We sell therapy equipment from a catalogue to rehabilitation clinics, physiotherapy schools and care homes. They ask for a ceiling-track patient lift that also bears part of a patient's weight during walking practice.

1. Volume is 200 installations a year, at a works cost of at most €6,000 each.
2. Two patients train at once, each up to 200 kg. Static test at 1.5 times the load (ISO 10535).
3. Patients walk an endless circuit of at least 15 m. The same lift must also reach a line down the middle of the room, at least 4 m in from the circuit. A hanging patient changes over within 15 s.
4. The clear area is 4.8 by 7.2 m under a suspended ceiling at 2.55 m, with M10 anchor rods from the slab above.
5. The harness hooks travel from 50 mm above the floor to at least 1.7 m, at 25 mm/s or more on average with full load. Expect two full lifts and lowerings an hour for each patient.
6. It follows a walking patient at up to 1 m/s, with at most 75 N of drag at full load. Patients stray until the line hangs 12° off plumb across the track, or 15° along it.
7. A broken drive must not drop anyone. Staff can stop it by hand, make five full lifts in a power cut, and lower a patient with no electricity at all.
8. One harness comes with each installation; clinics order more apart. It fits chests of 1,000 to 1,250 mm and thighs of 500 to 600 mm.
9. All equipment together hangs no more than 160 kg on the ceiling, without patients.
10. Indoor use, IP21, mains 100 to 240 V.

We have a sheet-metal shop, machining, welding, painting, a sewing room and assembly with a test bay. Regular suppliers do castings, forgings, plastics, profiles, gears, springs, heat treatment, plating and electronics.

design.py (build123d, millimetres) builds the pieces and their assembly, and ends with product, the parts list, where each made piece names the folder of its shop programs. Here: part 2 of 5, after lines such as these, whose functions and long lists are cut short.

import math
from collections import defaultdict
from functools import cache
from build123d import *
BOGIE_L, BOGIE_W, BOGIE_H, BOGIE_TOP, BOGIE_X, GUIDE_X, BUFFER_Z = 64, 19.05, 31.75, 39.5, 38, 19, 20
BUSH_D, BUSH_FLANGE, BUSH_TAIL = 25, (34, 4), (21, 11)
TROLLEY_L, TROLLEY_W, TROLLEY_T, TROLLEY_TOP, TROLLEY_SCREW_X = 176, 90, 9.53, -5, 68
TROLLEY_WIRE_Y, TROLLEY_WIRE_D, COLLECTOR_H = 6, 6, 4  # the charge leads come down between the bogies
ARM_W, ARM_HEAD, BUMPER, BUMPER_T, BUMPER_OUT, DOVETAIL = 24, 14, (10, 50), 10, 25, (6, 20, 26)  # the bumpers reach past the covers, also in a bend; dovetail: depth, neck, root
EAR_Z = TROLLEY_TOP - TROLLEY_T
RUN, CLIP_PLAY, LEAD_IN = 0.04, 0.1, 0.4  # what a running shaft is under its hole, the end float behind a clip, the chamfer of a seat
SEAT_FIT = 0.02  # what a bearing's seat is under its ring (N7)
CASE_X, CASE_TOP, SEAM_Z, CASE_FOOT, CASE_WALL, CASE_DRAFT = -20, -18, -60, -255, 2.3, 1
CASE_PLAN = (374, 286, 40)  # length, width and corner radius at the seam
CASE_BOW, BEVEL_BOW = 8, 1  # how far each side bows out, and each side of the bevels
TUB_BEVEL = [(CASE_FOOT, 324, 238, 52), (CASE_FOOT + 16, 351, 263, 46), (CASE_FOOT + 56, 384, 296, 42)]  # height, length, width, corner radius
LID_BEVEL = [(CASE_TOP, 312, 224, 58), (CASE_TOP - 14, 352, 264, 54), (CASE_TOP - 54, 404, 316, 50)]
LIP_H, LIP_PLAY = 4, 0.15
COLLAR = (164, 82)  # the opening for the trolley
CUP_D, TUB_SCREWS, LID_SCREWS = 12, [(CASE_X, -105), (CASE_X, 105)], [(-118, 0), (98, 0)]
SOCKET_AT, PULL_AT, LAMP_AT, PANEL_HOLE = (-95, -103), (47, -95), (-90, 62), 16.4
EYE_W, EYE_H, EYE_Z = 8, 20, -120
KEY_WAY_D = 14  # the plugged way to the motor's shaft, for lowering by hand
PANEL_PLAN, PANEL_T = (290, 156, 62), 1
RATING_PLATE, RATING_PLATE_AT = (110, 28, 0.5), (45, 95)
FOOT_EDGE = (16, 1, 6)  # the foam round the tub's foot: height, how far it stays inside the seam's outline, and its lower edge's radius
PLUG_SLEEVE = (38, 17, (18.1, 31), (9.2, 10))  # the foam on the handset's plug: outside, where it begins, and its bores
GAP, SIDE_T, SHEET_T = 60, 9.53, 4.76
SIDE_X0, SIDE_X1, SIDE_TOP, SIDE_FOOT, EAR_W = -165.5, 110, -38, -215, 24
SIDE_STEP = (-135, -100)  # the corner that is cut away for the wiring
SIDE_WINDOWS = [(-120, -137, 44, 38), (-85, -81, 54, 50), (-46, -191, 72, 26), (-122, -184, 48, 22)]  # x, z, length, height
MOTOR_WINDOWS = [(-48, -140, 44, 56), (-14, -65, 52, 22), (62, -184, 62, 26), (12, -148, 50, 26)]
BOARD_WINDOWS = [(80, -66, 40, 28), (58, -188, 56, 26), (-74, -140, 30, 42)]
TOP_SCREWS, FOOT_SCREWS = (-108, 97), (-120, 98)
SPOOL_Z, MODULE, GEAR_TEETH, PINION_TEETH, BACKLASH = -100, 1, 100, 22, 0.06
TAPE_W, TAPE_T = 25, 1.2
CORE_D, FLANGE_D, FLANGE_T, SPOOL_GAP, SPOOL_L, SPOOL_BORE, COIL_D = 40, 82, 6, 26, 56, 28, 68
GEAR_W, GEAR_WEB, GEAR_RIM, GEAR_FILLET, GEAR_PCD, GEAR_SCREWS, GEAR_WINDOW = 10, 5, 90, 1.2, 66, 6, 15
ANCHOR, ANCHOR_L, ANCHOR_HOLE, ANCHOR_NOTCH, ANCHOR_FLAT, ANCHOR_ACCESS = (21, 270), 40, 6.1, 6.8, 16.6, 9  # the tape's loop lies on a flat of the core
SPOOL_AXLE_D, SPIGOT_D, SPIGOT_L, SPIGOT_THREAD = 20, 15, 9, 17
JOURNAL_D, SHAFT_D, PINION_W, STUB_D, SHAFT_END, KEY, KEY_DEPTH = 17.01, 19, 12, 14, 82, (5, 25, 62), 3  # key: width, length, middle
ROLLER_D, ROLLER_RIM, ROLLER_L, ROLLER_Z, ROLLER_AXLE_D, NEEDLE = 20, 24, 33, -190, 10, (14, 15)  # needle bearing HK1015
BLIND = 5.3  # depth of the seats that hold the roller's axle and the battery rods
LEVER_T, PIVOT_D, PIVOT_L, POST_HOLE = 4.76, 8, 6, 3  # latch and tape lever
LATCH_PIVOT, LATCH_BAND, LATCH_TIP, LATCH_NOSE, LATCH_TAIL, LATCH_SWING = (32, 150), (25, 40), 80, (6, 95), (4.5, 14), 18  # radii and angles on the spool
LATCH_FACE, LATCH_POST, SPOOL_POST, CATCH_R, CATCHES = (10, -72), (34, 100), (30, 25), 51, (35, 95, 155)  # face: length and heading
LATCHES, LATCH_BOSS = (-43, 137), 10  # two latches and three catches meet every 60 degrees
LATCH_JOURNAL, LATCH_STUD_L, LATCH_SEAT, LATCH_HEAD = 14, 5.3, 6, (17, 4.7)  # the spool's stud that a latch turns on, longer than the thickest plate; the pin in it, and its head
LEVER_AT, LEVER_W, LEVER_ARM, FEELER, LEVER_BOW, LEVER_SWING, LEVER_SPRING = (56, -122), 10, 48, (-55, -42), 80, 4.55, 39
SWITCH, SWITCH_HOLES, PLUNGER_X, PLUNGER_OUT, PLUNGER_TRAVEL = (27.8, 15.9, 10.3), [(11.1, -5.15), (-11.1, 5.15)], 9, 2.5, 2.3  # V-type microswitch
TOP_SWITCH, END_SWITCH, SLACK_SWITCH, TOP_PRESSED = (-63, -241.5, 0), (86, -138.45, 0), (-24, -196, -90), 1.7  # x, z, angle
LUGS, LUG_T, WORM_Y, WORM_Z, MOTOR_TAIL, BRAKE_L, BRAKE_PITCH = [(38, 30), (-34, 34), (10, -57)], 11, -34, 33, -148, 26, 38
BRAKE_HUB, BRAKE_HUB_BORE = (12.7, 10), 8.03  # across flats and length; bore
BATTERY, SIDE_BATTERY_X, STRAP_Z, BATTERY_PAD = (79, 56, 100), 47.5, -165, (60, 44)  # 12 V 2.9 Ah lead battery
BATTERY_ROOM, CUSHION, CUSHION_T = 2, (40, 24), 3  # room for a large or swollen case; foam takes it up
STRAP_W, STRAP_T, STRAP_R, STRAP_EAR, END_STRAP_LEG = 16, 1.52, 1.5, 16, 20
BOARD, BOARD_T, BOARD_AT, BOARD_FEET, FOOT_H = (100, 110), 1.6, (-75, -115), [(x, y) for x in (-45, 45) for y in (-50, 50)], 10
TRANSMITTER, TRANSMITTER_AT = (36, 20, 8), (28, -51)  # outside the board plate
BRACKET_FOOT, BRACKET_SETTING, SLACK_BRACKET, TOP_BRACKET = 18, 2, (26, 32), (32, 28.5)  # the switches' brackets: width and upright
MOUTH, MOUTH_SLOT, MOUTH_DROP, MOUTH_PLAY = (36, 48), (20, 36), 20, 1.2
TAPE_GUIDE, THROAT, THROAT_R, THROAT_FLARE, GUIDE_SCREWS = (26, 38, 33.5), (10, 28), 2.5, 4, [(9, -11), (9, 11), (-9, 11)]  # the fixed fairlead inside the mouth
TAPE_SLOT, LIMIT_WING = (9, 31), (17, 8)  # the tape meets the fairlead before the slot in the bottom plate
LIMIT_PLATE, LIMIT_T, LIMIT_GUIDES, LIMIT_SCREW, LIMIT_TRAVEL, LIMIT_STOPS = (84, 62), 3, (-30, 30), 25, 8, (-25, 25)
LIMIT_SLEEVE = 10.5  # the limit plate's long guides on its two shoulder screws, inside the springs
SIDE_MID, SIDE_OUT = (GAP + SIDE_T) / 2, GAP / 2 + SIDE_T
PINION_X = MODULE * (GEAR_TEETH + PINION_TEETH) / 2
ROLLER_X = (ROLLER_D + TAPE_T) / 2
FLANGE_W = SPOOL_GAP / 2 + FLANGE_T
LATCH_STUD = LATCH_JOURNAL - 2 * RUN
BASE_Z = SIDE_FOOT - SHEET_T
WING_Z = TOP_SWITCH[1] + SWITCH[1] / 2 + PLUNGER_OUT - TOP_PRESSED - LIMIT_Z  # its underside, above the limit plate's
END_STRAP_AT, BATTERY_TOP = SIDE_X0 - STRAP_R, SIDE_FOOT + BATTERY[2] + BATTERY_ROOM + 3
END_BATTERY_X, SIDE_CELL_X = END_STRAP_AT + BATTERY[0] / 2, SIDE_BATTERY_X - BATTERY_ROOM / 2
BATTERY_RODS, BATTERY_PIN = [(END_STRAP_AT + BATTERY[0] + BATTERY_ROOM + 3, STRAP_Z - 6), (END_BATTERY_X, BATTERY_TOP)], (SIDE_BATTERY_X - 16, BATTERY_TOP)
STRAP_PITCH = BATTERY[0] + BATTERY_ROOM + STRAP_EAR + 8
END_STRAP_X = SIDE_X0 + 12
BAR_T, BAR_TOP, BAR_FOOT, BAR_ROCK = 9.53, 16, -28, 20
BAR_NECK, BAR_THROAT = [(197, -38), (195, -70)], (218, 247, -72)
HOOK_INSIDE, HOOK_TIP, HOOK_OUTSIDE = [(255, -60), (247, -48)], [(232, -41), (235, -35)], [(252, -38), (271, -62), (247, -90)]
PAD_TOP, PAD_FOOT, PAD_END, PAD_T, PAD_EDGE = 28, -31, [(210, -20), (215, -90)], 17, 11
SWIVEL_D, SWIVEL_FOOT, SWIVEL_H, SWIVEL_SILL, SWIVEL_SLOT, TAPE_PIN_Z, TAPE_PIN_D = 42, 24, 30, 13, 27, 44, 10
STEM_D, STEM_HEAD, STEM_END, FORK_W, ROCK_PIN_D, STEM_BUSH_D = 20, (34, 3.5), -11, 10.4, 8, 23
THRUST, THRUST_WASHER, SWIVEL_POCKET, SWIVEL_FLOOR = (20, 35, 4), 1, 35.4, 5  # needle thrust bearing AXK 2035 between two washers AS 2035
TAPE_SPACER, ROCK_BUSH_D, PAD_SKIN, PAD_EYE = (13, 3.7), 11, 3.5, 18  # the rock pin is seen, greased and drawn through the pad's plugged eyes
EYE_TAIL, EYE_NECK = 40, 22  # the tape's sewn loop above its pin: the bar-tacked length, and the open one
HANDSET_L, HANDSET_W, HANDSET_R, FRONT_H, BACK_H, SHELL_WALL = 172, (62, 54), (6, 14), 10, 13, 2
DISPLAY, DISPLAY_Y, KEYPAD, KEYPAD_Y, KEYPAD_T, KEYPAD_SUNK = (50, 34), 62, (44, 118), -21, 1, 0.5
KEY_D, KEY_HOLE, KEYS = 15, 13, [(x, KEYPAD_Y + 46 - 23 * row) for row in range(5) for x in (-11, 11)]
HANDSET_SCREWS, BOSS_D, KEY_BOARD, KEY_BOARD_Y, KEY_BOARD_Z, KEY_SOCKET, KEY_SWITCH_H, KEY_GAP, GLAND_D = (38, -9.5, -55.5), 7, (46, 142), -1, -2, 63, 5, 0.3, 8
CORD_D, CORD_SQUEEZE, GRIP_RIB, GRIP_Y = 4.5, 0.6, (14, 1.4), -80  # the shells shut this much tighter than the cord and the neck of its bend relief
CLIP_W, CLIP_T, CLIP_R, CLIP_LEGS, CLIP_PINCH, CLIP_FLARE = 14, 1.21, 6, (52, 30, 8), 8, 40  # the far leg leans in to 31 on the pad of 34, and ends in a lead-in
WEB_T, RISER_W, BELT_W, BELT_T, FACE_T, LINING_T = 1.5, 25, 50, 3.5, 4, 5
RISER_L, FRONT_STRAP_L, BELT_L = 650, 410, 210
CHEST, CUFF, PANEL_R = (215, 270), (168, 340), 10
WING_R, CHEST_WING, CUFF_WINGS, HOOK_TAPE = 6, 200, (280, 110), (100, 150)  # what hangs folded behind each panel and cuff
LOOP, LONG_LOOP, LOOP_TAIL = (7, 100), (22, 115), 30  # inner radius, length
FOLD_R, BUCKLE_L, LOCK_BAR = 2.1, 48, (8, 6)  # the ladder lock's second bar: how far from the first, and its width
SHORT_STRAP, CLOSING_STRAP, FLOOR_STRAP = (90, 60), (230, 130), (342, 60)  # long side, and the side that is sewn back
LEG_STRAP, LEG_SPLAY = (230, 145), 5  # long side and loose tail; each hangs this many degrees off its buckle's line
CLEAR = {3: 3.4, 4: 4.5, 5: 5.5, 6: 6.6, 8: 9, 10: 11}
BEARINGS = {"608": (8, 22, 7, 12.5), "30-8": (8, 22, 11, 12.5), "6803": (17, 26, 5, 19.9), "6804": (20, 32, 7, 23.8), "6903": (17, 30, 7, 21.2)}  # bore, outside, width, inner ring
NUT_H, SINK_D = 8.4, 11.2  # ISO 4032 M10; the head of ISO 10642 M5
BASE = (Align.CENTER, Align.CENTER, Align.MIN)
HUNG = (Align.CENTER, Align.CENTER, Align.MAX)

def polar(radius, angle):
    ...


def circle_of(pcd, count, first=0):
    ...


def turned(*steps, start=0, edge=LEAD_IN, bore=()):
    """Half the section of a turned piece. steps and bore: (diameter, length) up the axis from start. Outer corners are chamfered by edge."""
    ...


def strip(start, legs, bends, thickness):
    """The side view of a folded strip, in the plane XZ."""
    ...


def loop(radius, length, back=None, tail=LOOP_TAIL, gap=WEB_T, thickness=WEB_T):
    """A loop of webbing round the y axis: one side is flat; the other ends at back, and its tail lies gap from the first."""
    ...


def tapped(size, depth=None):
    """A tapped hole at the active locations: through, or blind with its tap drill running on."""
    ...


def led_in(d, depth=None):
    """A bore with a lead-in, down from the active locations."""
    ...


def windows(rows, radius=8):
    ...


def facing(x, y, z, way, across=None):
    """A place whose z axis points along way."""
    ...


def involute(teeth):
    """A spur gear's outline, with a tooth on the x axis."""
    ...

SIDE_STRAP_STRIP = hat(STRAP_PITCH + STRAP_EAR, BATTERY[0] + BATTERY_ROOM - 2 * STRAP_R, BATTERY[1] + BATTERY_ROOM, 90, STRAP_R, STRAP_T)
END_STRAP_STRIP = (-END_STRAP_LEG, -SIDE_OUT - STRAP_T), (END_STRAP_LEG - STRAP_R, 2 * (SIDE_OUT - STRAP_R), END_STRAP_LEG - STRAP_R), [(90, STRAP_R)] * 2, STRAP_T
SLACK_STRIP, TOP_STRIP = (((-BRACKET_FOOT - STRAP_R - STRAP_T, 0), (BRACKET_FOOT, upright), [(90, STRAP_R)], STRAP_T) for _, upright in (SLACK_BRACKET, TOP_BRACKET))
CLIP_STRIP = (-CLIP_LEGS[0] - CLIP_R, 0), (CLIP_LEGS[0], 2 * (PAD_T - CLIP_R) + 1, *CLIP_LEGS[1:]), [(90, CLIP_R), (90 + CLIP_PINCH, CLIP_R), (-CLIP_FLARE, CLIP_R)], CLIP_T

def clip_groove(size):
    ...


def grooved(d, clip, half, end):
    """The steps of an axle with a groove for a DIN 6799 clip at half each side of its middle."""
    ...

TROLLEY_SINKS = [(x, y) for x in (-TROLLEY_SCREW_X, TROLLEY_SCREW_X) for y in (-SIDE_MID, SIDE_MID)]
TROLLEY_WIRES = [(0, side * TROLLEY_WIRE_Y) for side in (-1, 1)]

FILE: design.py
ARM_ENDS = [Pos(CASE_X, 0) * Rot(Z=turn) * Pos(CASE_PLAN[0] / 2 + BUMPER_OUT - BUMPER[0], 0) for turn in (0, 180)]


def dovetail():
    depth, neck, root = DOVETAIL
    with BuildSketch() as tail:
        Polygon((0, -neck / 2), (0, neck / 2), (-depth, root / 2), (-depth, -root / 2), align=None)
        fillet(tail.vertices().group_by(Axis.X)[0], 1)
    return tail.sketch


def make_bumper():
    """Two hoists meet on these; the buffers in the rail meet the end stop and the turntable's guards."""
    with BuildPart() as bumper:
        with BuildSketch():
            RectangleRounded(*BUMPER, 2, align=(Align.MIN, Align.CENTER))
            add(dovetail())
        extrude(amount=BUMPER_T)
    return bumper.part


def make_trolley_plate():
    with BuildPart() as plate:
        with BuildSketch() as outline:
            Rectangle(TROLLEY_L, TROLLEY_W)
            with Locations(*ARM_ENDS):
                Rectangle(CASE_PLAN[0] / 2, ARM_W, align=(Align.MAX, Align.CENTER))
                Rectangle(ARM_HEAD, BUMPER[1], align=(Align.MAX, Align.CENTER))
            fillet(outline.vertices().filter_by(lambda v: abs(v.X) < TROLLEY_L / 2 + 1), 8)
            fillet(outline.vertices().filter_by(lambda v: abs(v.X) > TROLLEY_L / 2 + 20), 3)
            with Locations(*ARM_ENDS):
                add(dovetail(), mode=Mode.SUBTRACT)
        extrude(amount=TROLLEY_T)
        with Locations(*[facing(x, 0, 0, (0, 0, -1)) for x in (-BOGIE_X, BOGIE_X)]):
            led_in(BUSH_D)
        with Locations(*TROLLEY_WIRES):
            Hole(TROLLEY_WIRE_D / 2)
        with Locations(*[(x, y, TROLLEY_T) for x, y in TROLLEY_SINKS]):
            CounterSinkHole(CLEAR[5] / 2, SINK_D / 2, counter_sink_angle=90)
    return plate.part


def make_grommet():
    rim = (TROLLEY_WIRE_D + 2, 1.5)
    with BuildPart() as grommet:
        revolve(turned(rim, (TROLLEY_WIRE_D, TROLLEY_T), rim, start=-rim[1], bore=[(3, TROLLEY_T + 2 * rim[1])], edge=0.3))
    return grommet.part


# ======================================================================== chassis

def on_spool(radius, angle):
    x, z = polar(radius, angle)
    return x, SPOOL_Z + z


def switch_screws(x, z, angle):
    return [tuple((Pos(x, z) * Rot(Z=angle) * Pos(*hole)).position)[:2] for hole in SWITCH_HOLES]


EDGE_TAPS = [*[(x, EAR_Z, 1, 5, 13) for x in (-TROLLEY_SCREW_X, TROLLEY_SCREW_X)], *[(x, SIDE_TOP, 1, 4, 11) for x in TOP_SCREWS], *[(x, SIDE_FOOT, -1, 4, 11) for x in FOOT_SCREWS]]  # x, z, way out, size, depth
MOTOR_TAPS = {4: [(END_STRAP_X, STRAP_Z)], 5: [(PINION_X + x, SPOOL_Z + z) for x, z in LUGS]}
BOARD_TAPS = {3: [*[(BOARD_AT[0] + x, BOARD_AT[1] + z) for x, z in BOARD_FEET], *switch_screws(*END_SWITCH)],
              4: [(END_STRAP_X, STRAP_Z), *[(SIDE_BATTERY_X + side * STRAP_PITCH / 2, STRAP_Z) for side in (-1, 1)]], 6: [LEVER_AT], 10: [on_spool(CATCH_R, angle) for angle in CATCHES]}
LEVER_POSTS = [(LEVER_AT[0] + LEVER_ARM, LEVER_AT[1] + LEVER_SPRING), (LEVER_AT[0] + 30, LEVER_AT[1] + (LEVER_W + POST_HOLE) / 2)]  # for its spring, and its rest
BOARD_HOLES = {POST_HOLE: LEVER_POSTS, 6: [BATTERY_PIN], ANCHOR_ACCESS: [on_spool(*ANCHOR)]}


def side_outline(cut_outs):
    ears = [(x + way * EAR_W / 2, z) for x in (TROLLEY_SCREW_X, -TROLLEY_SCREW_X) for way, z in ((1, SIDE_TOP), (1, EAR_Z), (-1, EAR_Z), (-1, SIDE_TOP))]
    with BuildSketch() as outline:
        Polygon((SIDE_X0, SIDE_FOOT), (SIDE_X1, SIDE_FOOT), (SIDE_X1, SIDE_TOP), *ears, (SIDE_STEP[0], SIDE_TOP), SIDE_STEP, (SIDE_X0, SIDE_STEP[1] - 25), align=None)
        fillet(outline.vertices(), 2)
        windows(SIDE_WINDOWS + cut_outs)
    return outline.sketch


def side_seats(bearing):
    """Diameter, depth and places of what both side plates hold."""
    _, outside, width, _ = BEARINGS[bearing]
    return [(outside - SEAT_FIT, width, [(PINION_X, SPOOL_Z)]), (SPIGOT_D, None, [(0, SPOOL_Z)]), (ROLLER_AXLE_D, BLIND, [(ROLLER_X, ROLLER_Z)]), (6.1, BLIND, BATTERY_RODS)]


def side_plate(cut_outs, inner_face, bearing, holes):
    """inner_face: the z of the face toward the spool, which has the seats."""
    outside = BEARINGS[bearing][1]
    with BuildPart() as plate:
        extrude(side_outline(cut_outs), SIDE_T, dir=(0, 0, 1))
        with Locations((PINION_X, SPOOL_Z)):
            Hole(outside / 2 - 1.5)
        for d, depth, spots in side_seats(bearing):
            with Locations(*[facing(x, z, inner_face, (0, 0, 1 if inner_face else -1)) for x, z in spots]):
                led_in(d, depth)
        for d, spots in holes:
            with Locations(*spots):
                Hole(d / 2)
        for x, z, way, size, depth in EDGE_TAPS:
            with Locations(facing(x, z, SIDE_T / 2, (0, way, 0))):
                tapped(size, depth)
    return plate.part


def make_motor_plate():
    return side_plate(MOTOR_WINDOWS, 0, "6903", MOTOR_TAPS.items())


def make_board_plate():
    return side_plate(BOARD_WINDOWS, SIDE_T, "6803", [*BOARD_TAPS.items(), *BOARD_HOLES.items()])


def edge_screws(xs):
    return [(x, y) for x in xs for y in (-SIDE_MID, SIDE_MID)]


def make_top_plate():
    with BuildPart() as plate:
        with BuildSketch():
            with Locations(((SIDE_STEP[0] + SIDE_X1) / 2, 0)):
                RectangleRounded(SIDE_X1 - SIDE_STEP[0], 2 * SIDE_OUT + 16, 8)
            RectangleRounded(2 * TROLLEY_SCREW_X + EAR_W + 5, 2 * SIDE_OUT + 2, 1.5, mode=Mode.SUBTRACT)
            with Locations(*edge_screws(TOP_SCREWS)):
                Circle(CLEAR[4] / 2, mode=Mode.SUBTRACT)
        extrude(amount=SHEET_T)
        with Locations(*LID_SCREWS):
            tapped(4)
    return plate.part


BRACKET_Y = -SWITCH[2] / 2
BRACKET_HOLES = [(-14, -7), (-14, 7)]
SLACK_SCREWS, LIMIT_SCREWS = ([(switch[0] + y, BRACKET_Y + x) for x, y in BRACKET_HOLES] for switch in (SLACK_SWITCH, TOP_SWITCH))
BASE_TAPS = {4: [*TUB_SCREWS, *SLACK_SCREWS, *LIMIT_SCREWS], 5: [(x, 0) for x in LIMIT_GUIDES]}


def make_bottom_plate():
    half = SIDE_OUT + 4
    with BuildPart() as plate:
        with BuildSketch() as outline:
            with Locations(((SIDE_X0 + SIDE_X1) / 2, 0)):
                Rectangle(SIDE_X1 - SIDE_X0, 2 * half)
            with Locations((SIDE_BATTERY_X, SIDE_OUT + BATTERY[1] / 2)):
                Rectangle(BATTERY[0] - 10, BATTERY[1])
            with Locations((CASE_X, 0)):
                Rectangle(26, 2 * TUB_SCREWS[1][1] + 24)
            fillet(outline.vertices(), 5)
            windows([(END_BATTERY_X, 0, 60, 44), (-63, 8, 40, 32), (71, 0, 60, 48), (SIDE_BATTERY_X, 66, 48, 38)])
            RectangleRounded(*TAPE_SLOT, 2, mode=Mode.SUBTRACT)
            with Locations(*edge_screws(FOOT_SCREWS), *GUIDE_SCREWS):
                Circle(CLEAR[4] / 2, mode=Mode.SUBTRACT)
        extrude(amount=SHEET_T)
        for size, spots in BASE_TAPS.items():
            with Locations(*spots):
                tapped(size)
    return plate.part


# ======================================================================== winch

GEAR_HOLES, GEAR_WINDOWS = circle_of(GEAR_PCD, GEAR_SCREWS), circle_of(GEAR_PCD, GEAR_SCREWS, 180 / GEAR_SCREWS)


LATCH_SEATS, SPOOL_POSTS = ([polar(radius, angle + turn) for turn in LATCHES] for radius, angle in (LATCH_PIVOT, SPOOL_POST))


def spool_section():
    """The latches' flange is turned thicker by the height of their studs."""
    seat, width, hub = BEARINGS["6804"][1] - SEAT_FIT, BEARINGS["6804"][2], SPOOL_L / 2 - FLANGE_W
    return turned((CORE_D - RUN, hub - LATCH_STUD_L), (FLANGE_D, FLANGE_T + LATCH_STUD_L), (CORE_D, SPOOL_GAP), (FLANGE_D, FLANGE_T), (CORE_D - RUN, hub),
                  start=-SPOOL_L / 2, bore=[(seat, width), (SPOOL_BORE, SPOOL_L - 2 * width), (seat, width)])

def make_spool():
    """The latches' studs are of one piece with the flange; either one takes a caught fall of 200 kg."""
    with BuildPart() as spool:
        revolve(spool_section())
        with BuildSketch(Plane.XY.offset(-FLANGE_W)):
            Circle(FLANGE_D / 2)
            Circle((CORE_D - RUN) / 2, mode=Mode.SUBTRACT)
            with Locations(*LATCH_SEATS):
                Circle(LATCH_STUD / 2, mode=Mode.SUBTRACT)
        extrude(amount=-LATCH_STUD_L, mode=Mode.SUBTRACT)
        with Locations(*[(x, y, -FLANGE_W) for x, y in LATCH_SEATS]):
            Hole(LATCH_SEAT / 2, FLANGE_T)
        with Locations((0, -ANCHOR_FLAT)):
            Box(CORE_D, CORE_D, SPOOL_GAP, align=(Align.CENTER, Align.MAX, Align.CENTER), mode=Mode.SUBTRACT)
        with Locations(*[(*polar(*ANCHOR), side * SPOOL_L / 2) for side in (-1, 1)]):
            Hole(ANCHOR_NOTCH / 2, SPOOL_L / 2 - FLANGE_W)
        for size, spots, side in ((5, GEAR_HOLES, 1), (6, [polar(*ANCHOR)], 1), (ANCHOR_HOLE, [polar(*ANCHOR)], -1), (POST_HOLE, SPOOL_POSTS, -1)):
            with Locations(*[(x, y, side * (FLANGE_W - FLANGE_T / 2)) for x, y in spots]):
                Hole(size / 2, FLANGE_T / 2)
    return spool.part


def make_spool_gear():
    with BuildPart() as recess:
        with Locations((0, 0, GEAR_WEB)):
            Cylinder(GEAR_RIM / 2, GEAR_W, align=BASE)
        fillet(recess.edges().sort_by(Axis.Z)[0], GEAR_FILLET)
    with BuildPart() as gear:
        with BuildSketch():
            add(involute(GEAR_TEETH))
            Circle(CORE_D / 2, mode=Mode.SUBTRACT)
            with Locations(*GEAR_HOLES):
                Circle(CLEAR[5] / 2, mode=Mode.SUBTRACT)
            with Locations(*GEAR_WINDOWS):
                Circle(GEAR_WINDOW / 2, mode=Mode.SUBTRACT)
        extrude(amount=GEAR_W, clean=False)
        add(recess.part, mode=Mode.SUBTRACT)
    return gear.part


def make_spool_axle():
    spigot = (SPIGOT_D - RUN, SPIGOT_L)
    with BuildPart() as axle:
        revolve(turned(spigot, (SPOOL_AXLE_D - 0.01, GAP), spigot, start=-GAP / 2 - SPIGOT_L))
        with Locations(*[(0, 0, side * (GAP / 2 + SPIGOT_L)) for side in (-1, 1)]):
            tapped(8, SPIGOT_THREAD)
    return axle.part


def make_spool_spacer():
    length = SPOOL_L - 2 * BEARINGS["6804"][2]
    with BuildPart() as spacer:
        revolve(turned((BEARINGS["6804"][3], length), start=-length / 2, bore=[(SPOOL_AXLE_D + 0.1, length)], edge=0.3))
    return spacer.part


def make_tape_coil():
    width = SPOOL_GAP - CLIP_PLAY
    with BuildPart() as coil:
        revolve(turned((COIL_D, width), start=-width / 2, bore=[(CORE_D, width)], edge=0))
        with Locations((0, -ANCHOR_FLAT)):
            Box(CORE_D, CORE_D / 2 - ANCHOR_FLAT + 1, width, align=(Align.CENTER, Align.MAX, Align.CENTER))
        with Locations(polar(*ANCHOR)):
            Hole(ANCHOR_HOLE / 2)
    return coil.part


PINION_FROM = GAP / 2 - 0.5 - PINION_W
SHAFT_STEPS = [(JOURNAL_D, 5), (SHAFT_D, PINION_FROM + GAP / 2), (MODULE * (PINION_TEETH + 2), PINION_W), (SHAFT_D, 0.4), (JOURNAL_D, 9.1), (STUB_D - 0.02, SHAFT_END - GAP / 2 - 9)]
SHAFT_FROM = -GAP / 2 - 5


def make_drive_shaft():
    with BuildPart() as shaft:
        revolve(turned(*[(min(d, SHAFT_D), length) for d, length in SHAFT_STEPS], start=SHAFT_FROM, edge=0.3))
        extrude(Plane.XY.offset(PINION_FROM) * involute(PINION_TEETH), PINION_W, dir=(0, 0, 1))
        with BuildSketch(Plane.YZ.offset(STUB_D / 2 - KEY_DEPTH)):  # seat for a DIN 6885 key
            with Locations((0, KEY[2])):
                SlotOverall(KEY[1], KEY[0], rotation=90)
        extrude(amount=KEY[0], mode=Mode.SUBTRACT)
    return shaft.part


def make_key():
    with BuildPart() as key:
        with BuildSketch(Plane.YZ.offset(STUB_D / 2 - KEY_DEPTH)):
            with Locations((0, KEY[2])):
                SlotOverall(KEY[1] - 0.04, KEY[0] - 0.02, rotation=90)
        extrude(amount=KEY[0])
    return key.part


def make_guide_roller():
    rim = (ROLLER_RIM, (ROLLER_L - SPOOL_GAP) / 2)
    behind = (ROLLER_L - NEEDLE[1]) / 2
    with BuildPart() as roller:
        revolve(turned(rim, (ROLLER_D, SPOOL_GAP), rim, start=-ROLLER_L / 2, bore=[(ROLLER_AXLE_D + 1, behind), (NEEDLE[0] - SEAT_FIT, ROLLER_L - behind)]))
    return roller.part


ROLLER_CLIP, ROLLER_END = ROLLER_L / 2 + CLIP_PLAY, GAP / 2 + BLIND - 0.15
ROLLER_AXLE = grooved(ROLLER_AXLE_D - 0.01, 8, ROLLER_CLIP, ROLLER_END - ROLLER_CLIP - clip_groove(8)[1])


def make_roller_axle():
    with BuildPart() as axle:
        revolve(turned(*ROLLER_AXLE, start=-ROLLER_END))
    return axle.part


def make_overspeed_latch():
    """Drawn about the spool's axis. Its nose rests on the spool's hub; flung out, its tail does, and its face meets a catch nearly in line with the pivot."""
    pivot = Vector(*polar(*LATCH_PIVOT))
    (tail_r, tail_l), (nose_r, nose_at) = LATCH_TAIL, LATCH_NOSE
    reach = CORE_D / 2 + tail_r
    heading = LATCH_PIVOT[1] - LATCH_SWING + math.degrees(math.acos((reach**2 - LATCH_PIVOT[0] ** 2 - tail_l**2) / (2 * LATCH_PIVOT[0] * tail_l)))
    with BuildPart() as latch:
        with BuildSketch() as outline:
            Circle(LATCH_BAND[1])
            Circle(LATCH_BAND[0], mode=Mode.SUBTRACT)
            Polygon((0, 0), polar(FLANGE_D, LATCH_TIP), polar(FLANGE_D, LATCH_PIVOT[1]), align=None, mode=Mode.INTERSECT)
            corner, root = (Vector(*polar(radius, LATCH_TIP)) for radius in LATCH_BAND[::-1])
            Polygon(root, corner + Vector(*polar(*LATCH_FACE)), corner, align=None)
            with Locations(pivot):
                Circle(LATCH_BOSS)
            with Locations(pivot + Vector(*polar(tail_l / 2, heading))):
                SlotCenterToCenter(tail_l, 2 * tail_r, rotation=heading)
            with Locations(polar(CORE_D / 2 + nose_r, nose_at)):
                Circle(nose_r)
        extrude(amount=LEVER_T)
        with Locations(pivot):
            Hole(LATCH_JOURNAL / 2)
        with Locations(polar(*LATCH_POST)):
            Hole(POST_HOLE / 2)
    return latch.part


def make_latch_pin():
    """Pressed into the spool's stud, it only keeps the latch on; its head runs 1 mm from the side plate, so it can't work out."""
    shank = LATCH_STUD_L + FLANGE_T - 1
    with BuildPart() as pin:
        revolve(turned((LATCH_SEAT + 0.025, shank), LATCH_HEAD, start=LATCH_STUD_L - shank, edge=0.3))
    return pin.part


LEVER_HOLES = [(PIVOT_D, (0, 0)), (6, FEELER), (POST_HOLE, (LEVER_ARM, 0))]


def make_tape_lever():
    """When the last turn has left the spool, the tape swings in toward the axis and pushes the feeler pin; the other arm presses the lower limit switch."""
    with BuildPart() as lever:
        with BuildSketch():
            Circle(PIVOT_D + 1)
            SlotCenterPoint((LEVER_ARM / 2, 0), (LEVER_ARM, 0), LEVER_W)
            with BuildLine(mode=Mode.PRIVATE) as bow:  # round the path of the flung latches
                RadiusArc((0, 0), FEELER, LEVER_BOW)
            SlotArc(bow.edge(), LEVER_W)
            with Locations(FEELER):
                Circle(7)
        extrude(amount=LEVER_T)
        for d, spot in LEVER_HOLES:
            with Locations(spot):
                Hole(d / 2)
    return lever.part


LATCH_SPRING = math.dist(polar(*LATCH_POST), polar(*SPOOL_POST))


def coil_spring(outside, wire, length):
    with BuildPart() as spring:
        revolve(turned((outside, length), bore=[(outside - 2 * wire, length)], edge=0))
    return spring.part


SPRINGS = {"latch": (4.5, 0.3, LATCH_SPRING - 3), "lever": (4.5, 0.35, LEVER_SPRING - 3), "limit": (13, 1, LIMIT_SCREW - LIMIT_T)}  # outside, wire, fitted length


def make_latch_spring():
    return coil_spring(*SPRINGS["latch"])


def make_lever_spring():
    return coil_spring(*SPRINGS["lever"])


def make_limit_spring():
    return coil_spring(*SPRINGS["limit"])


def along_worm(x):
    return facing(x, WORM_Y, WORM_Z, (-1, 0, 0), (0, 1, 0))


ARMATURE = [(8, 8), (14, 66), (8, 8), (40, 62), (8, 44)]  # from the worm's end to the brake hub
WORM_END = 28


def make_gearmotor():
    with BuildPart() as case:
        with BuildSketch():
            Circle(22)
            for x, y in LUGS:
                SlotCenterPoint((x / 2, y / 2), (x, y), 14)
        extrude(amount=LUG_T)
        revolve(turned((72, 36), (60, 3), start=LUG_T, edge=1))
        add(Solid.revolve(turned((26, 66), (62, 100), (46, WORM_END + 4 - MOTOR_TAIL - 166), edge=2).face(), 360, Axis.Z).moved(along_worm(WORM_END + 4)))
        room = turned(*[(d + (0.1 if d == 8 else 1), length) for d, length in ARMATURE], start=-0.1, edge=0)
        add(Solid.revolve(room.face(), 360, Axis.Z).moved(along_worm(WORM_END)), mode=Mode.SUBTRACT)
        revolve(turned((22.1, WORM_Z - 7.1), (54, 14.2), (22.1, 6), edge=0), mode=Mode.SUBTRACT)
        with Locations(*LUGS):
            Hole(CLEAR[5] / 2)
        with Locations(*[along_worm(MOTOR_TAIL) * Pos(side * BRAKE_PITCH / 2, 0) for side in (-1, 1)]):
            Hole(1.5, 7)
    return case.part


def make_worm_wheel():
    with BuildPart() as wheel:
        revolve(turned((22, WORM_Z - 8), (53, 14), (22, 6), start=1, bore=[(STUB_D, WORM_Z + 12)]))
        with Locations((STUB_D / 2, 0)):
            Box(4.6, KEY[0], 100, mode=Mode.SUBTRACT)
    return wheel.part


def make_armature():
    with BuildPart() as armature:
        revolve(turned(*[(d, length - 0.2 * (d > 8) + 0.2 * (k in (2, 4))) for k, (d, length) in enumerate(ARMATURE)]))
        hex_socket(4, sum(length for _, length in ARMATURE), 6)  # with no power at all, a 4 mm key or bit through the tub's plug slips the brake and lowers
    return armature.part


def make_brake_hub():
    with BuildPart() as hub:
        with BuildSketch():
            RegularPolygon(BRAKE_HUB[0] / 2, 6, major_radius=False)
        extrude(amount=BRAKE_HUB[1])
        Hole(BRAKE_HUB_BORE / 2)
    return hub.part


def make_brake():
    with BuildPart() as brake:
        revolve(turned((48, BRAKE_L), bore=[(18, 4), (33, 4.2), (18, BRAKE_L - 8.2)]))
        with GridLocations(BRAKE_PITCH, 0, 2, 1):
            Hole(CLEAR[3] / 2)
    return brake.part


def make_brake_disc():
    with BuildPart() as disc:
        with BuildSketch(Plane.XY.offset(4.1)):
            Circle(16)
            RegularPolygon(BRAKE_HUB[0] / 2 + 0.05, 6, major_radius=False, mode=Mode.SUBTRACT)
        extrude(amount=4)
    return disc.part


# ======================================================================== switches, batteries and board

def switch_case():
    with BuildPart() as case:
        with BuildSketch():
            RectangleRounded(*SWITCH[:2], 0.5)
            with Locations(*SWITCH_HOLES):
                Circle(1.55, mode=Mode.SUBTRACT)
        extrude(amount=SWITCH[2])
        with Locations(*[(-SWITCH[0] / 2, y, SWITCH[2] / 2) for y in (-4, 1)]):
            Box(12, 0.6, 4.8)
    return case.part


def plunger_side(play, travel):
    with BuildSketch(Plane.XY.offset(SWITCH[2] / 2)) as side:
        with Locations((PLUNGER_X, SWITCH[1] / 2 + PLUNGER_OUT)):
            Rectangle(3 + 2 * play, 7, align=(Align.CENTER, Align.MAX))
        with Locations((PLUNGER_X, SWITCH[1] / 2 + PLUNGER_OUT - 6)):
            Rectangle(5 + 2 * play, 1 + travel, align=(Align.CENTER, Align.MAX))
    return side.sketch


def make_limit_switch():
    with BuildPart() as switch:
        add(switch_case())
        extrude(plunger_side(0.05, PLUNGER_TRAVEL), 3.05, both=True, mode=Mode.SUBTRACT)
    return switch.part


def make_plunger():
    with BuildPart() as plunger:
        extrude(plunger_side(0, 0), 3, both=True)
    return plunger.part


def make_slack_switch():
    roller = (PLUNGER_X, -SLACK_SWITCH[0] - TAPE_T / 2 - 2.5)
    with BuildPart() as switch:
        add(switch_case())
        with BuildSketch(Plane.XY.offset(SWITCH[2] / 2)):
            SlotCenterPoint(((roller[0] - 8) / 2, (roller[1] + 7.5) / 2), roller, 0.8)
            with Locations(roller):
                Circle(2.5)
        extrude(amount=2.5, both=True)
    return switch.part


def switch_bracket(shape, width, holes, setting=0):
    """holes: y and z of the switch's screws in the upright; with a setting they are slots."""
    with BuildPart() as bracket:
        extrude(strip(*shape), width / 2, both=True)
        with Locations(*BRACKET_HOLES):
            Hole(CLEAR[4] / 2)
        with BuildSketch(Plane.YZ):
            with Locations(*holes):
                SlotOverall(CLEAR[3] + setting, CLEAR[3], rotation=90) if setting else Circle(CLEAR[3] / 2)
        extrude(amount=-STRAP_T, mode=Mode.SUBTRACT)
    return bracket.part


def make_slack_bracket():
    return switch_bracket(SLACK_STRIP, SLACK_BRACKET[0], [(SLACK_SWITCH[0] - x, z - SIDE_FOOT) for x, z in switch_screws(*SLACK_SWITCH)])


def make_limit_bracket():
    return switch_bracket(TOP_STRIP, TOP_BRACKET[0], [(x - TOP_SWITCH[0], BASE_Z - z) for x, z in switch_screws(*TOP_SWITCH)], BRACKET_SETTING)


def wing_block(inset, height):
    """The limit plate's wing as a solid, or the room under it."""
    with BuildPart() as block:
        with BuildSketch():
            with Locations((1 - LIMIT_PLATE[0] / 2 - inset, 0)):
                Rectangle(LIMIT_WING[0] + inset, LIMIT_WING[1] + 2 * inset, align=(Align.MAX, Align.CENTER))
        extrude(amount=height, taper=1)
    return block.part


GUIDE_THREAD = 13


def make_tape_guide():
    """Takes the tape's side pull into the chassis. The limit plate's mouth stays clear of the tape to 18 degrees along the rail and 14 across."""
    with BuildPart() as guide:
        with BuildSketch():
            RectangleRounded(*TAPE_GUIDE[:2], 3)
            RectangleRounded(*THROAT, THROAT_R, mode=Mode.SUBTRACT)
        extrude(amount=-TAPE_GUIDE[2])
        fillet(guide.faces().sort_by(Axis.Z)[0].inner_wires()[0].edges(), THROAT_FLARE)
        with Locations(*GUIDE_SCREWS):
            tapped(4, GUIDE_THREAD)
    return guide.part


def make_limit_plate():
    """The mouth round the fairlead. Its wing holds the upper limit switch in, and lets it go when the swivel lifts the plate; 7 mm are then left to stop in.
    Two sleeves keep it level when the swivel meets it aslant."""
    with BuildPart() as plate:
        with BuildSketch():
            RectangleRounded(*LIMIT_PLATE, 5)
        extrude(amount=LIMIT_T, taper=1)
        with BuildSketch():
            RectangleRounded(*MOUTH, 6)
        extrude(amount=-MOUTH_DROP, taper=1)
        with BuildSketch(Plane.XY.offset(LIMIT_T)):
            RectangleRounded(MOUTH[0] - 2 * LIMIT_T, MOUTH[1] - 2 * LIMIT_T, 3)
        extrude(amount=-MOUTH_DROP, taper=1, mode=Mode.SUBTRACT)
        with BuildSketch(Plane.XY.offset(LIMIT_T)):
            with Locations(*[(0, y) for y in LIMIT_STOPS]):
                RectangleRounded(12, 3.4, 1)
            with Locations(*[(x, 0) for x in LIMIT_GUIDES]):
                Circle(LIMIT_SLEEVE / 2)
        extrude(amount=LIMIT_SCREW - LIMIT_TRAVEL - LIMIT_T, taper=0.8)
        add(wing_block(0, WING_Z + LIMIT_T))
        add(wing_block(LIMIT_T, WING_Z), mode=Mode.SUBTRACT)
        with BuildSketch(Plane.XY.offset(-MOUTH_DROP)):
            RectangleRounded(*MOUTH_SLOT, 2)
        extrude(amount=LIMIT_T, mode=Mode.SUBTRACT)
        with BuildSketch():  # a hole and a slot, so that their pitch needn't be exact
            with Locations((LIMIT_GUIDES[0], 0)):
                Circle(3.15)
            with Locations((LIMIT_GUIDES[1], 0)):
                SlotOverall(7.1, 6.3)
        extrude(amount=LIMIT_SCREW - LIMIT_TRAVEL, taper=-0.5, mode=Mode.SUBTRACT)
    return plate.part


BATTERY_TABS = [(10 - BATTERY[0] / 2, y, BATTERY[2] + 6) for y in (-18, 18)]


def make_battery():
    with BuildPart() as battery:
        with BuildSketch():
            RectangleRounded(*BATTERY[:2], 2)
        extrude(amount=BATTERY[2])
        with Locations(*BATTERY_TABS):
            Box(4.8, 0.8, 6, align=HUNG)
    return battery.part


def make_battery_pad():
    with BuildPart() as pad:
        with BuildSketch():
            RectangleRounded(*BATTERY_PAD, 3)
        extrude(amount=(GAP - BATTERY[1]) / 2)
    return pad.part


def make_battery_cushion():
    with BuildPart() as cushion:
        with BuildSketch():
            RectangleRounded(*CUSHION, 3)
        extrude(amount=CUSHION_T)
    return cushion.part


def make_side_strap():
    with BuildPart() as strap:
        extrude(strip(*SIDE_STRAP_STRIP), STRAP_W / 2, both=True)
        with GridLocations(STRAP_PITCH, 0, 2, 1):
            Hole(CLEAR[4] / 2)
    return strap.part


def make_end_strap():
    with BuildPart() as strap:
        extrude(strip(*END_STRAP_STRIP), STRAP_W / 2, both=True)
        with Locations((END_STRAP_AT - END_STRAP_X, 0)):
            Hole(CLEAR[4] / 2)
    return strap.part


def make_control_board():
    with BuildPart() as board:
        with BuildSketch():
            Rectangle(*BOARD)
            with Locations(*BOARD_FEET):
                Circle(1.6, mode=Mode.SUBTRACT)
        extrude(amount=BOARD_T)
    return board.part


def make_turntable_board():
    return make_control_board()


def make_transmitter():
    with BuildPart() as transmitter:
        with BuildSketch():
            RectangleRounded(*TRANSMITTER[:2], 2)
        extrude(amount=TRANSMITTER[2])
    return transmitter.part


def make_standoff():
    with BuildPart() as standoff:
        with BuildSketch():
            RegularPolygon(2.75, 6, major_radius=False)
        extrude(amount=FOOT_H)
        Cylinder(1.5, 6, align=HUNG)
        with Locations((0, 0, FOOT_H)):
            Hole(1.5, 7)
    return standoff.part


# ======================================================================== housing

def plan(z, length, width, radius, inset=0, bow=CASE_BOW):
    """The housing's outline at height z: four bowed sides and round corners."""
    a, b = length / 2 - inset, width / 2 - inset
    corners = [(a - bow, b - bow), (bow - a, b - bow), (bow - a, bow - b), (a - bow, bow - b)]
    with BuildSketch(Plane((CASE_X, 0, z))) as outline:
        with BuildLine():
            for k, crown in enumerate([(0, b), (-a, 0), (0, -b), (a, 0)]):
                ThreePointArc(corners[k], crown, corners[(k + 1) % 4])
        make_face()
        fillet(outline.vertices(), radius - inset)
    return outline.sketch


def walls(z0, z1, inset, way):
    """The drafted sides from z0 to z1; they lean in away from the seam, up (way 1) or down (-1)."""
    lean = math.tan(math.radians(CASE_DRAFT)) * way
    return Solid.make_loft([plan(z, *CASE_PLAN, inset + lean * (z - SEAM_Z)).wire() for z in (z0, z1)])


@cache
def case_body(way, inset=0, past=0):
    """The lid (way 1) or the tub (-1) as a solid: the sides, cut by the bevel. inset: for the room inside, which runs past the seam."""
    sections = [plan(z - way * inset, *size, inset / 2, BEVEL_BOW) for z, *size in (LID_BEVEL if way > 0 else TUB_BEVEL)]
    with BuildPart() as body:
        add(Solid.make_loft([section.wire() for section in sections]))
        extrude(sections[-1], -CASE_FOOT, dir=(0, 0, -way))
        add(walls(SEAM_Z - way * past, CASE_TOP + 5 if way > 0 else CASE_FOOT - 5, inset, way), mode=Mode.INTERSECT)
    return body.part


def cup(x, y, z0, z1, grow):
    """A screw's well from its mouth at z0 to z1; grow: for its outside."""
    way, depth = math.copysign(1, z1 - z0), abs(z1 - z0)
    return Solid.make_cone(CUP_D / 2 + grow, CUP_D / 2 + grow - depth * math.tan(math.radians(CASE_DRAFT)), depth, Plane((x, y, z0), z_dir=(0, 0, way)))


def eye_window(side):
    return Solid.make_box(EYE_W, EYE_H, 60, Plane((CASE_X + side * (CASE_PLAN[0] / 2 - 7), -side * EYE_W / 2, EYE_Z - EYE_H / 2), x_dir=(0, side, 0), z_dir=(side, 0, 0)))


KEY_WAY = (-SIDE_OUT - WORM_Z, SPOOL_Z + WORM_Y)  # y and z of the armature's axis


def key_way():
    return Solid.make_cylinder(KEY_WAY_D / 2, 60, Plane((CASE_X - CASE_PLAN[0] / 2 + 8, *KEY_WAY), z_dir=(-1, 0, 0)))


def on_end_wall(y, z):
    """A place on the outside of the tub's bowed left end wall."""
    a, b = (size / 2 - (SEAM_Z - z) * math.tan(math.radians(CASE_DRAFT)) for size in CASE_PLAN[:2])
    radius = ((b - CASE_BOW) ** 2 + CASE_BOW**2) / (2 * CASE_BOW)
    across = math.sqrt(radius**2 - y**2)
    return facing(CASE_X - a + radius - across, y, z, (-across, y, -radius * math.tan(math.radians(CASE_DRAFT))))


def blind_grommet(hole, wall, barb):
    with BuildPart() as grommet:
        revolve(turned((hole + barb, 1), (hole - 0.2, wall + 0.1), (hole + 3, 0.8), start=-wall - 1.05, edge=0.25, bore=[(hole - 4, wall + 1), (0, 0.9)]))
    return grommet.part


def make_tub():
    with BuildPart() as tub:
        add(case_body(-1))
        add(case_body(-1, CASE_WALL, 1), mode=Mode.SUBTRACT)
        add(walls(SEAM_Z + 1, SEAM_Z - LIP_H - 0.3, CASE_WALL / 2 - LIP_PLAY / 2, -1), mode=Mode.SUBTRACT)
        for x, y in TUB_SCREWS:
            add(cup(x, y, CASE_FOOT + 1, BASE_Z, CASE_WALL))
            add(cup(x, y, CASE_FOOT, BASE_Z - CASE_WALL, 0), mode=Mode.SUBTRACT)
        add([eye_window(-1), eye_window(1), key_way()], mode=Mode.SUBTRACT)
        with BuildSketch(Plane.XY.offset(CASE_FOOT)):
            offset(RectangleRounded(*MOUTH, 6), MOUTH_PLAY)
            with Locations(SOCKET_AT, PULL_AT):
                Circle(PANEL_HOLE / 2)
        extrude(amount=CASE_WALL, mode=Mode.SUBTRACT)
        with Locations(*[(x, y, BASE_Z) for x, y in TUB_SCREWS]):
            Hole(CLEAR[4] / 2, CASE_WALL)
    return tub.part


LID_FOOT = SIDE_TOP + SHEET_T


def collar():
    """Stands round the trolley's opening, and keeps drips out."""
    with BuildPart() as rim:
        with BuildSketch(Plane.XY.offset(CASE_TOP - 1)):
            RectangleRounded(COLLAR[0] + 2 * CASE_WALL, COLLAR[1] + 2 * CASE_WALL, 2 + CASE_WALL)
        extrude(amount=EAR_Z - 0.2 - CASE_TOP + 1, taper=CASE_DRAFT)
    return rim.part


def make_lid():
    with BuildPart() as lid:
        add(case_body(1))
        add(walls(SEAM_Z, SEAM_Z - LIP_H, CASE_WALL / 2 + LIP_PLAY / 2, -1))
        add(collar())
        add(case_body(1, CASE_WALL, LIP_H + 1), mode=Mode.SUBTRACT)
        with BuildSketch(Plane.XY.offset(CASE_TOP - CASE_WALL)):
            RectangleRounded(*COLLAR, 2)
        extrude(amount=10, taper=CASE_DRAFT, mode=Mode.SUBTRACT)
        for x, y in LID_SCREWS:
            add(cup(x, y, CASE_TOP - 1, LID_FOOT, CASE_WALL))
            add(cup(x, y, CASE_TOP, LID_FOOT + CASE_WALL, 0), mode=Mode.SUBTRACT)
        with Locations((*LAMP_AT, CASE_TOP)):
            Hole(PANEL_HOLE / 2, CASE_WALL)
        with Locations(*[(x, y, LID_FOOT) for x, y in LID_SCREWS]):
            Hole(CLEAR[4] / 2, CASE_WALL)
    return lid.part


def make_panel():
    with BuildPart() as panel:
        extrude(plan(0, *PANEL_PLAN), PANEL_T, dir=(0, 0, 1))
        with BuildSketch():
            offset(RectangleRounded(*MOUTH, 6), MOUTH_PLAY + 0.5)
        extrude(amount=PANEL_T, mode=Mode.SUBTRACT)
    return panel.part


def make_rating_plate():
    with BuildPart() as plate:
        with BuildSketch():
            RectangleRounded(*RATING_PLATE[:2], 2)
        extrude(amount=RATING_PLATE[2])
    return plate.part


def make_foot_edge():
    """Soft foam for heads. It fills out the tub's bevel, and stays inside the covers' outline so that two hoists still meet on their bumpers."""
    height, inset, radius = FOOT_EDGE
    with BuildPart() as edge:
        extrude(plan(CASE_FOOT, *CASE_PLAN, inset), height, dir=(0, 0, 1))
        fillet(edge.edges().group_by(Axis.Z)[0], radius)
        add(case_body(-1), mode=Mode.SUBTRACT)
    return edge.part


def make_eye():
    with BuildPart() as eye:
        Box(EYE_H - 0.1, EYE_W - 0.1, 12, align=HUNG)
    return eye.part


def make_socket():
    with BuildPart() as socket:
        revolve(turned((16, 18), (22, 3), (13, 9), start=-18))
    return socket.part


def make_plug():
    with BuildPart() as plug:
        revolve(turned((19, 16), (16, 20), (18, 12), (9, 4), bore=[(13, 9), (0, 43)], edge=1))
    return plug.part


def make_plug_sleeve():
    """Soft foam past the plug's end; the coupling stays free to turn. It is threaded onto the cord before the plug is wired."""
    outside, start, *bore = PLUG_SLEEVE
    with BuildPart() as sleeve:
        revolve(turned((outside, sum(length for _, length in bore)), start=start, bore=bore, edge=1))
    return sleeve.part


def make_dust_cap():
    with BuildPart() as cap:
        revolve(turned((17, 16), bore=[(13, 11), (0, 5)], edge=0.7))
    return cap.part


def make_pull_switch():
    with BuildPart() as switch:
        Cylinder(8, 26, align=HUNG)
        with BuildSketch():
            RectangleRounded(24, 19, 3)
        extrude(amount=11)
        Cylinder(2, 15, align=BASE)
    return switch.part


def make_toggle():
    with BuildPart() as toggle:
        revolve(turned((13, 22), start=-22, bore=[(6, 12), (2.5, 10)], edge=1))
    return toggle.part


def make_lamp():
    with BuildPart() as lamp:
        revolve(turned((16, 16), (19, 3), start=-16, edge=1))
    return lamp.part


def make_panel_nut():
    return nut(16, 20, 3)


# ======================================================================== bar

def bar_outline():
    (top, foot), (x0, x1, throat) = BAR_NECK, BAR_THROAT
    mirrored = lambda point: (-point[0], point[1])
    with BuildSketch() as outline:
        with BuildLine():
            Polyline(top, (x0 - 4, throat + 14), (x0, throat), (x1, throat))
            ThreePointArc((x1, throat), *HOOK_INSIDE)
            Polyline(HOOK_INSIDE[1], *HOOK_TIP, HOOK_OUTSIDE[0])
            ThreePointArc(*HOOK_OUTSIDE)
            Polyline(HOOK_OUTSIDE[2], (x0 - 2, HOOK_OUTSIDE[2][1]), foot)
            mirror(about=Plane.YZ)
            ThreePointArc(mirrored(top), (0, BAR_TOP), top)
            ThreePointArc(mirrored(foot), (0, BAR_FOOT), foot)
        make_face()
        fillet(outline.vertices().filter_by(lambda v: any(math.dist((abs(v.X), v.Y), p) < 0.01 for p in (*HOOK_TIP, (x0, throat)))), 2)
    return outline.sketch


def make_bar():
    with BuildPart() as bar:
        extrude(bar_outline(), BAR_T / 2, both=True)
        Hole(ROCK_BUSH_D / 2)
    return bar.part


def make_rock_bush():
    length = BAR_T - 0.2
    with BuildPart() as bush:
        revolve(turned((ROCK_BUSH_D + 0.04, length), start=-length / 2, bore=[(ROCK_PIN_D + 0.04, length)], edge=0.3))
    return bush.part


def pad_outline():
    (x0, top), (x1, foot) = PAD_END
    with BuildSketch() as outline:
        with BuildLine():
            ThreePointArc((-x1, foot), (0, PAD_FOOT), (x1, foot))
            Line((x1, foot), (x0, top))
            ThreePointArc((x0, top), (0, PAD_TOP), (-x0, top))
            Line((-x0, top), (-x1, foot))
        make_face()
        fillet(outline.vertices(), PAD_EDGE + 2)
    return outline.sketch


def pad_body():
    with BuildPart() as body:
        extrude(pad_outline(), PAD_T, taper=2)
        fillet(body.edges().group_by(Axis.Z)[-1], PAD_EDGE)
        with BuildSketch(Plane.XY.offset(PAD_T)):
            with Locations((0, SWIVEL_FOOT + 6)):
                Rectangle(SWIVEL_D + 12, 20)
        extrude(amount=-PAD_T, taper=2, mode=Mode.SUBTRACT)
    return body.part


def make_pad():
    """One of the two halves that are glued round the bar."""
    with BuildPart() as pad:
        add(pad_body())
        extrude(bar_outline(), BAR_T / 2, dir=(0, 0, 1), mode=Mode.SUBTRACT)
        with BuildSketch():
            Circle(16)
            Polygon((16, 0), (SWIVEL_D / 2 + 3, PAD_TOP + 2), (-SWIVEL_D / 2 - 3, PAD_TOP + 2), (-16, 0), align=None)
        extrude(amount=PAD_T - PAD_SKIN, taper=2, mode=Mode.SUBTRACT)
        with BuildSketch(Plane.XY.offset(PAD_T)):
            Circle(PAD_EYE / 2)
        extrude(amount=-PAD_SKIN - 1, taper=-2, mode=Mode.SUBTRACT)
    return pad.part


def make_swivel_body():
    with BuildPart() as body:
        revolve(turned((SWIVEL_D, SWIVEL_H), start=SWIVEL_FOOT, bore=[(STEM_BUSH_D, SWIVEL_FLOOR), (SWIVEL_POCKET, SWIVEL_H - SWIVEL_FLOOR)], edge=0.6))
        with Locations((0, 0, SWIVEL_FOOT + SWIVEL_SILL)):
            Box(SWIVEL_D, SWIVEL_SLOT, SWIVEL_H, align=BASE, mode=Mode.SUBTRACT)
        with Locations(facing(0, 0, TAPE_PIN_Z, (0, 1, 0))):
            Hole(TAPE_PIN_D / 2)
    return body.part


def make_swivel_bush():
    """Guides the stem; the load hangs on the thrust bearing, which turns with 0.1 N m under 200 kg."""
    length = SWIVEL_FLOOR - 0.2
    with BuildPart() as bush:
        revolve(turned((STEM_BUSH_D + 0.05, length), start=SWIVEL_FOOT, bore=[(STEM_D + 0.04, length)], edge=0.3))
    return bush.part

def make_thrust_bearing():
    """The housing's washer and the cage of needles."""
    bore, outside, height = THRUST
    with BuildPart() as bearing:
        revolve(turned((outside, THRUST_WASHER), (outside - 0.5, height - 2 * THRUST_WASHER), bore=[(bore + 0.1, height - THRUST_WASHER)], edge=0))
    return bearing.part


def make_tape_spacer():
    """Keeps the tape's eye in the middle of its pin."""
    with BuildPart() as spacer:
        revolve(turned(TAPE_SPACER, bore=[(TAPE_PIN_D + 0.1, TAPE_SPACER[1])], edge=0.3))
    return spacer.part


STEM_NECK = SWIVEL_FOOT + SWIVEL_FLOOR + THRUST[2]
BAR_R = (BAR_NECK[0][0] ** 2 + (BAR_TOP - BAR_NECK[0][1]) ** 2) / (2 * (BAR_TOP - BAR_NECK[0][1]))
FORK_TOP = round(math.sqrt(BAR_R**2 - (polar(BAR_R - BAR_TOP, BAR_ROCK)[1] - STEM_D / 2) ** 2) - polar(BAR_R - BAR_TOP, BAR_ROCK)[0], 1)  # the bar meets it at the end of its rock


def make_swivel_stem():
    with BuildPart() as stem:
        revolve(turned((STEM_D - 0.08, STEM_NECK - STEM_END), STEM_HEAD, start=STEM_END))
        with Locations((0, 0, FORK_TOP)):
            Box(STEM_D, FORK_W, 40, align=HUNG, mode=Mode.SUBTRACT)
        with Locations(facing(0, 0, 0, (0, 1, 0))):
            Hole(ROCK_PIN_D / 2)
    return stem.part


def clevis_pin(d, grip):
    with BuildPart() as pin:
        revolve(turned((d + 4, 2.5), (d - 0.06, grip + CLIP_PLAY), clip_groove(d - 2), (d - 0.06, 1.5), start=-grip / 2 - 2.5))
    return pin.part


def make_tape_pin():
    return clevis_pin(TAPE_PIN_D, SWIVEL_D)


def make_rock_pin():
    return clevis_pin(ROCK_PIN_D, STEM_D)


TAPE_EYE = loop(TAPE_PIN_D / 2 + 0.05, EYE_TAIL + EYE_NECK, tail=EYE_TAIL, gap=0.1, thickness=TAPE_T)


def make_tape_eye():
    """The end of the 15 kN tape itself, folded back and sewn with six bar tacks."""
    return webbing(TAPE_EYE, TAPE_W)


# ======================================================================== handset

def shell_body(height, inset=0):
    (wide, narrow), half = HANDSET_W, HANDSET_L / 2 - inset
    with BuildPart() as body:
        with BuildSketch() as outline:
            Polygon((inset - narrow / 2, -half), (narrow / 2 - inset, -half), (wide / 2 - inset, half), (inset - wide / 2, half), align=None)
            for end, radius in zip((-1, 0), HANDSET_R):
                fillet(outline.vertices().group_by(Axis.Y)[end], radius - inset)
        extrude(amount=height - inset, taper=2)
        fillet(body.edges().group_by(Axis.Z)[-1], 3.5 - inset)
    return body.part


def gland_seat():
    return Solid.make_cylinder((GLAND_D - CORD_SQUEEZE) / 2, 60, Plane((0, 4 - HANDSET_L / 2, 0), z_dir=(0, -1, 0)))


def grip_rib(floor):
    """Half of the cord grip: it stands on a shell's floor, and its notch bites the cord's jacket when the screws are drawn up."""
    with BuildPart() as rib:
        with BuildSketch(Plane((0, GRIP_Y, 0))):
            Rectangle(*GRIP_RIB)
        extrude(amount=floor, taper=-0.6)
        with Locations(facing(0, GRIP_Y, 0, (0, 1, 0))):
            Hole((CORD_D - CORD_SQUEEZE) / 2)
    return rib.part


def keypad_recess():
    with BuildPart() as recess:
        with BuildSketch(Plane((0, KEYPAD_Y, FRONT_H))):
            RectangleRounded(KEYPAD[0] + 0.4, KEYPAD[1] + 0.4, 8.2)
        extrude(amount=-KEYPAD_SUNK)
    return recess.part


def make_handset_front():
    floor = FRONT_H - SHELL_WALL
    with BuildPart() as front:
        add(shell_body(FRONT_H))
        add(shell_body(FRONT_H, SHELL_WALL), mode=Mode.SUBTRACT)
        with Locations(*[(0, y, KEY_BOARD_Z + BOARD_T) for y in HANDSET_SCREWS]):
            Cone(BOSS_D / 2 - 0.3, BOSS_D / 2, floor - KEY_BOARD_Z - BOARD_T, align=BASE)
            Hole(1.15, floor - KEY_BOARD_Z - BOARD_T + 0.4)
        with Locations(*[(0, y) for y in HANDSET_SCREWS[1:]]):  # these run out under the keypad
            Hole(1.15)
        add(keypad_recess(), mode=Mode.SUBTRACT)
        with BuildSketch(Plane.XY.offset(floor)):
            with Locations((0, DISPLAY_Y)):
                RectangleRounded(*DISPLAY, 2)
            with Locations(*KEYS):
                Circle(KEY_HOLE / 2)
        extrude(amount=SHELL_WALL, mode=Mode.SUBTRACT)
        add(gland_seat(), mode=Mode.SUBTRACT)
        add(grip_rib(floor))
    return front.part


def make_handset_back():
    """Drawn open side down, like the front."""
    floor = BACK_H - SHELL_WALL
    with BuildPart() as back:
        add(shell_body(BACK_H))
        add(shell_body(BACK_H, SHELL_WALL), mode=Mode.SUBTRACT)
        with Locations(*[(0, y, -KEY_BOARD_Z) for y in HANDSET_SCREWS]):
            Cone(BOSS_D / 2 - 0.5, BOSS_D / 2, floor + KEY_BOARD_Z, align=BASE)
            Cone(1.75, 1.6, BACK_H + KEY_BOARD_Z, align=BASE, mode=Mode.SUBTRACT)
        add(gland_seat(), mode=Mode.SUBTRACT)
        add(grip_rib(floor))
    return back.part


def make_keypad():
    """Lies in the front's recess; a stem under each key reaches its switch."""
    with BuildPart() as keypad:
        with BuildSketch():
            with Locations((0, KEYPAD_Y)):
                RectangleRounded(*KEYPAD, 8)
        extrude(amount=KEYPAD_T)
        with Locations(*[(x, y, KEYPAD_T) for x, y in KEYS]):
            Cone(KEY_D / 2, KEY_D / 2 - 1, 1.2, align=BASE)
        with Locations(*KEYS):
            Cone(1.8, 2, FRONT_H - KEYPAD_SUNK - KEY_BOARD_Z - BOARD_T - KEY_SWITCH_H - KEY_GAP, align=HUNG)
    return keypad.part


def make_display():
    with BuildPart() as display:
        with BuildSketch():
            RectangleRounded(DISPLAY[0] - 0.1, DISPLAY[1] - 0.1, 2)
        extrude(amount=SHELL_WALL)
        Box(DISPLAY[0] + 2, DISPLAY[1] + 2, 1.5, align=HUNG)
    return display.part


def make_key_board():
    with BuildPart() as board:
        with BuildSketch():
            with Locations((0, KEY_BOARD_Y)):
                Rectangle(*KEY_BOARD)
            with Locations(*[(0, y) for y in HANDSET_SCREWS]):
                Circle(1.6, mode=Mode.SUBTRACT)
        extrude(amount=BOARD_T)
    return board.part


def make_bend_relief():
    """Comes moulded onto the cord; its flange takes a pull into the shells' wall."""
    with BuildPart() as relief:
        revolve(turned((13, 2), (GLAND_D, SHELL_WALL + 0.4), start=-SHELL_WALL - 2.4, edge=0))
        Cone(6, 3.3, 26, align=BASE)
        Hole(CORD_D / 2)
    return relief.part


CLIP_TOP = HANDSET_L / 2 - 1
CLIP_HOLE = HANDSET_SCREWS[0] - CLIP_TOP


def make_handset_clip():
    with BuildPart() as clip:
        extrude(strip(*CLIP_STRIP), CLIP_W / 2, both=True)
        with Locations((CLIP_HOLE, 0)):
            Hole(1.6, 2 * CLIP_T)
    return clip.part


# ======================================================================== harness

def webbing(shape, width):
    with BuildPart() as band:
        extrude(strip(*shape), width / 2, both=True)
    return band.part


def flat_webbing(length, width, thickness=WEB_T):
    with BuildPart() as band:
        Box(length, width, thickness, align=(Align.MAX, Align.CENTER, Align.MIN))
    return band.part


def wrap(size, wings, lining):
    """The plan of a panel whose outer edge is folded behind it; a second wing is folded back again. The lining lies inside the first fold, and shows at the free edge."""
    edge = size[1] / 2 - WING_R - LINING_T - FACE_T
    if lining:
        start, radii, thickness = (-size[1] / 2 - 4, -LINING_T), (WING_R, 2 * FACE_T), LINING_T
    else:
        start, radii, thickness = (-size[1] / 2, -LINING_T - FACE_T), (WING_R + LINING_T, FACE_T), FACE_T
    return start, (edge - start[0], *wings), list(zip((180, -180), radii))[:len(wings)], thickness


CHEST_FACE, CHEST_LINING = (wrap(CHEST, [CHEST_WING], lining) for lining in (False, True))
CUFF_FACE, CUFF_LINING = (wrap(CUFF, CUFF_WINGS, lining) for lining in (False, True))


def cloth(shape, height):
    with BuildPart() as panel:
        extrude(strip(*shape), height / 2, both=True)
        fillet(panel.edges().filter_by(GeomType.LINE).filter_by(Axis.Z), PANEL_R)
    return panel.part


def make_lifting_loop():
    return webbing(loop(*LOOP), RISER_W)


def make_long_loop():
    return webbing(loop(*LONG_LOOP), RISER_W)


def make_riser():
    return flat_webbing(RISER_L, RISER_W)


def make_front_strap():
    return flat_webbing(FRONT_STRAP_L, RISER_W)


def make_back_belt():
    return flat_webbing(BELT_L, BELT_W, BELT_T)


def fold(length, back):
    """A strap's end, laid back round a buckle's bar."""
    return loop(FOLD_R, length, back, back - 8, 0.1)


def make_short_strap():
    return webbing(fold(*SHORT_STRAP), BELT_W)


LEG_STRIP, LEG_CREST = fold(*LEG_STRAP), FOLD_R + WEB_T / 2
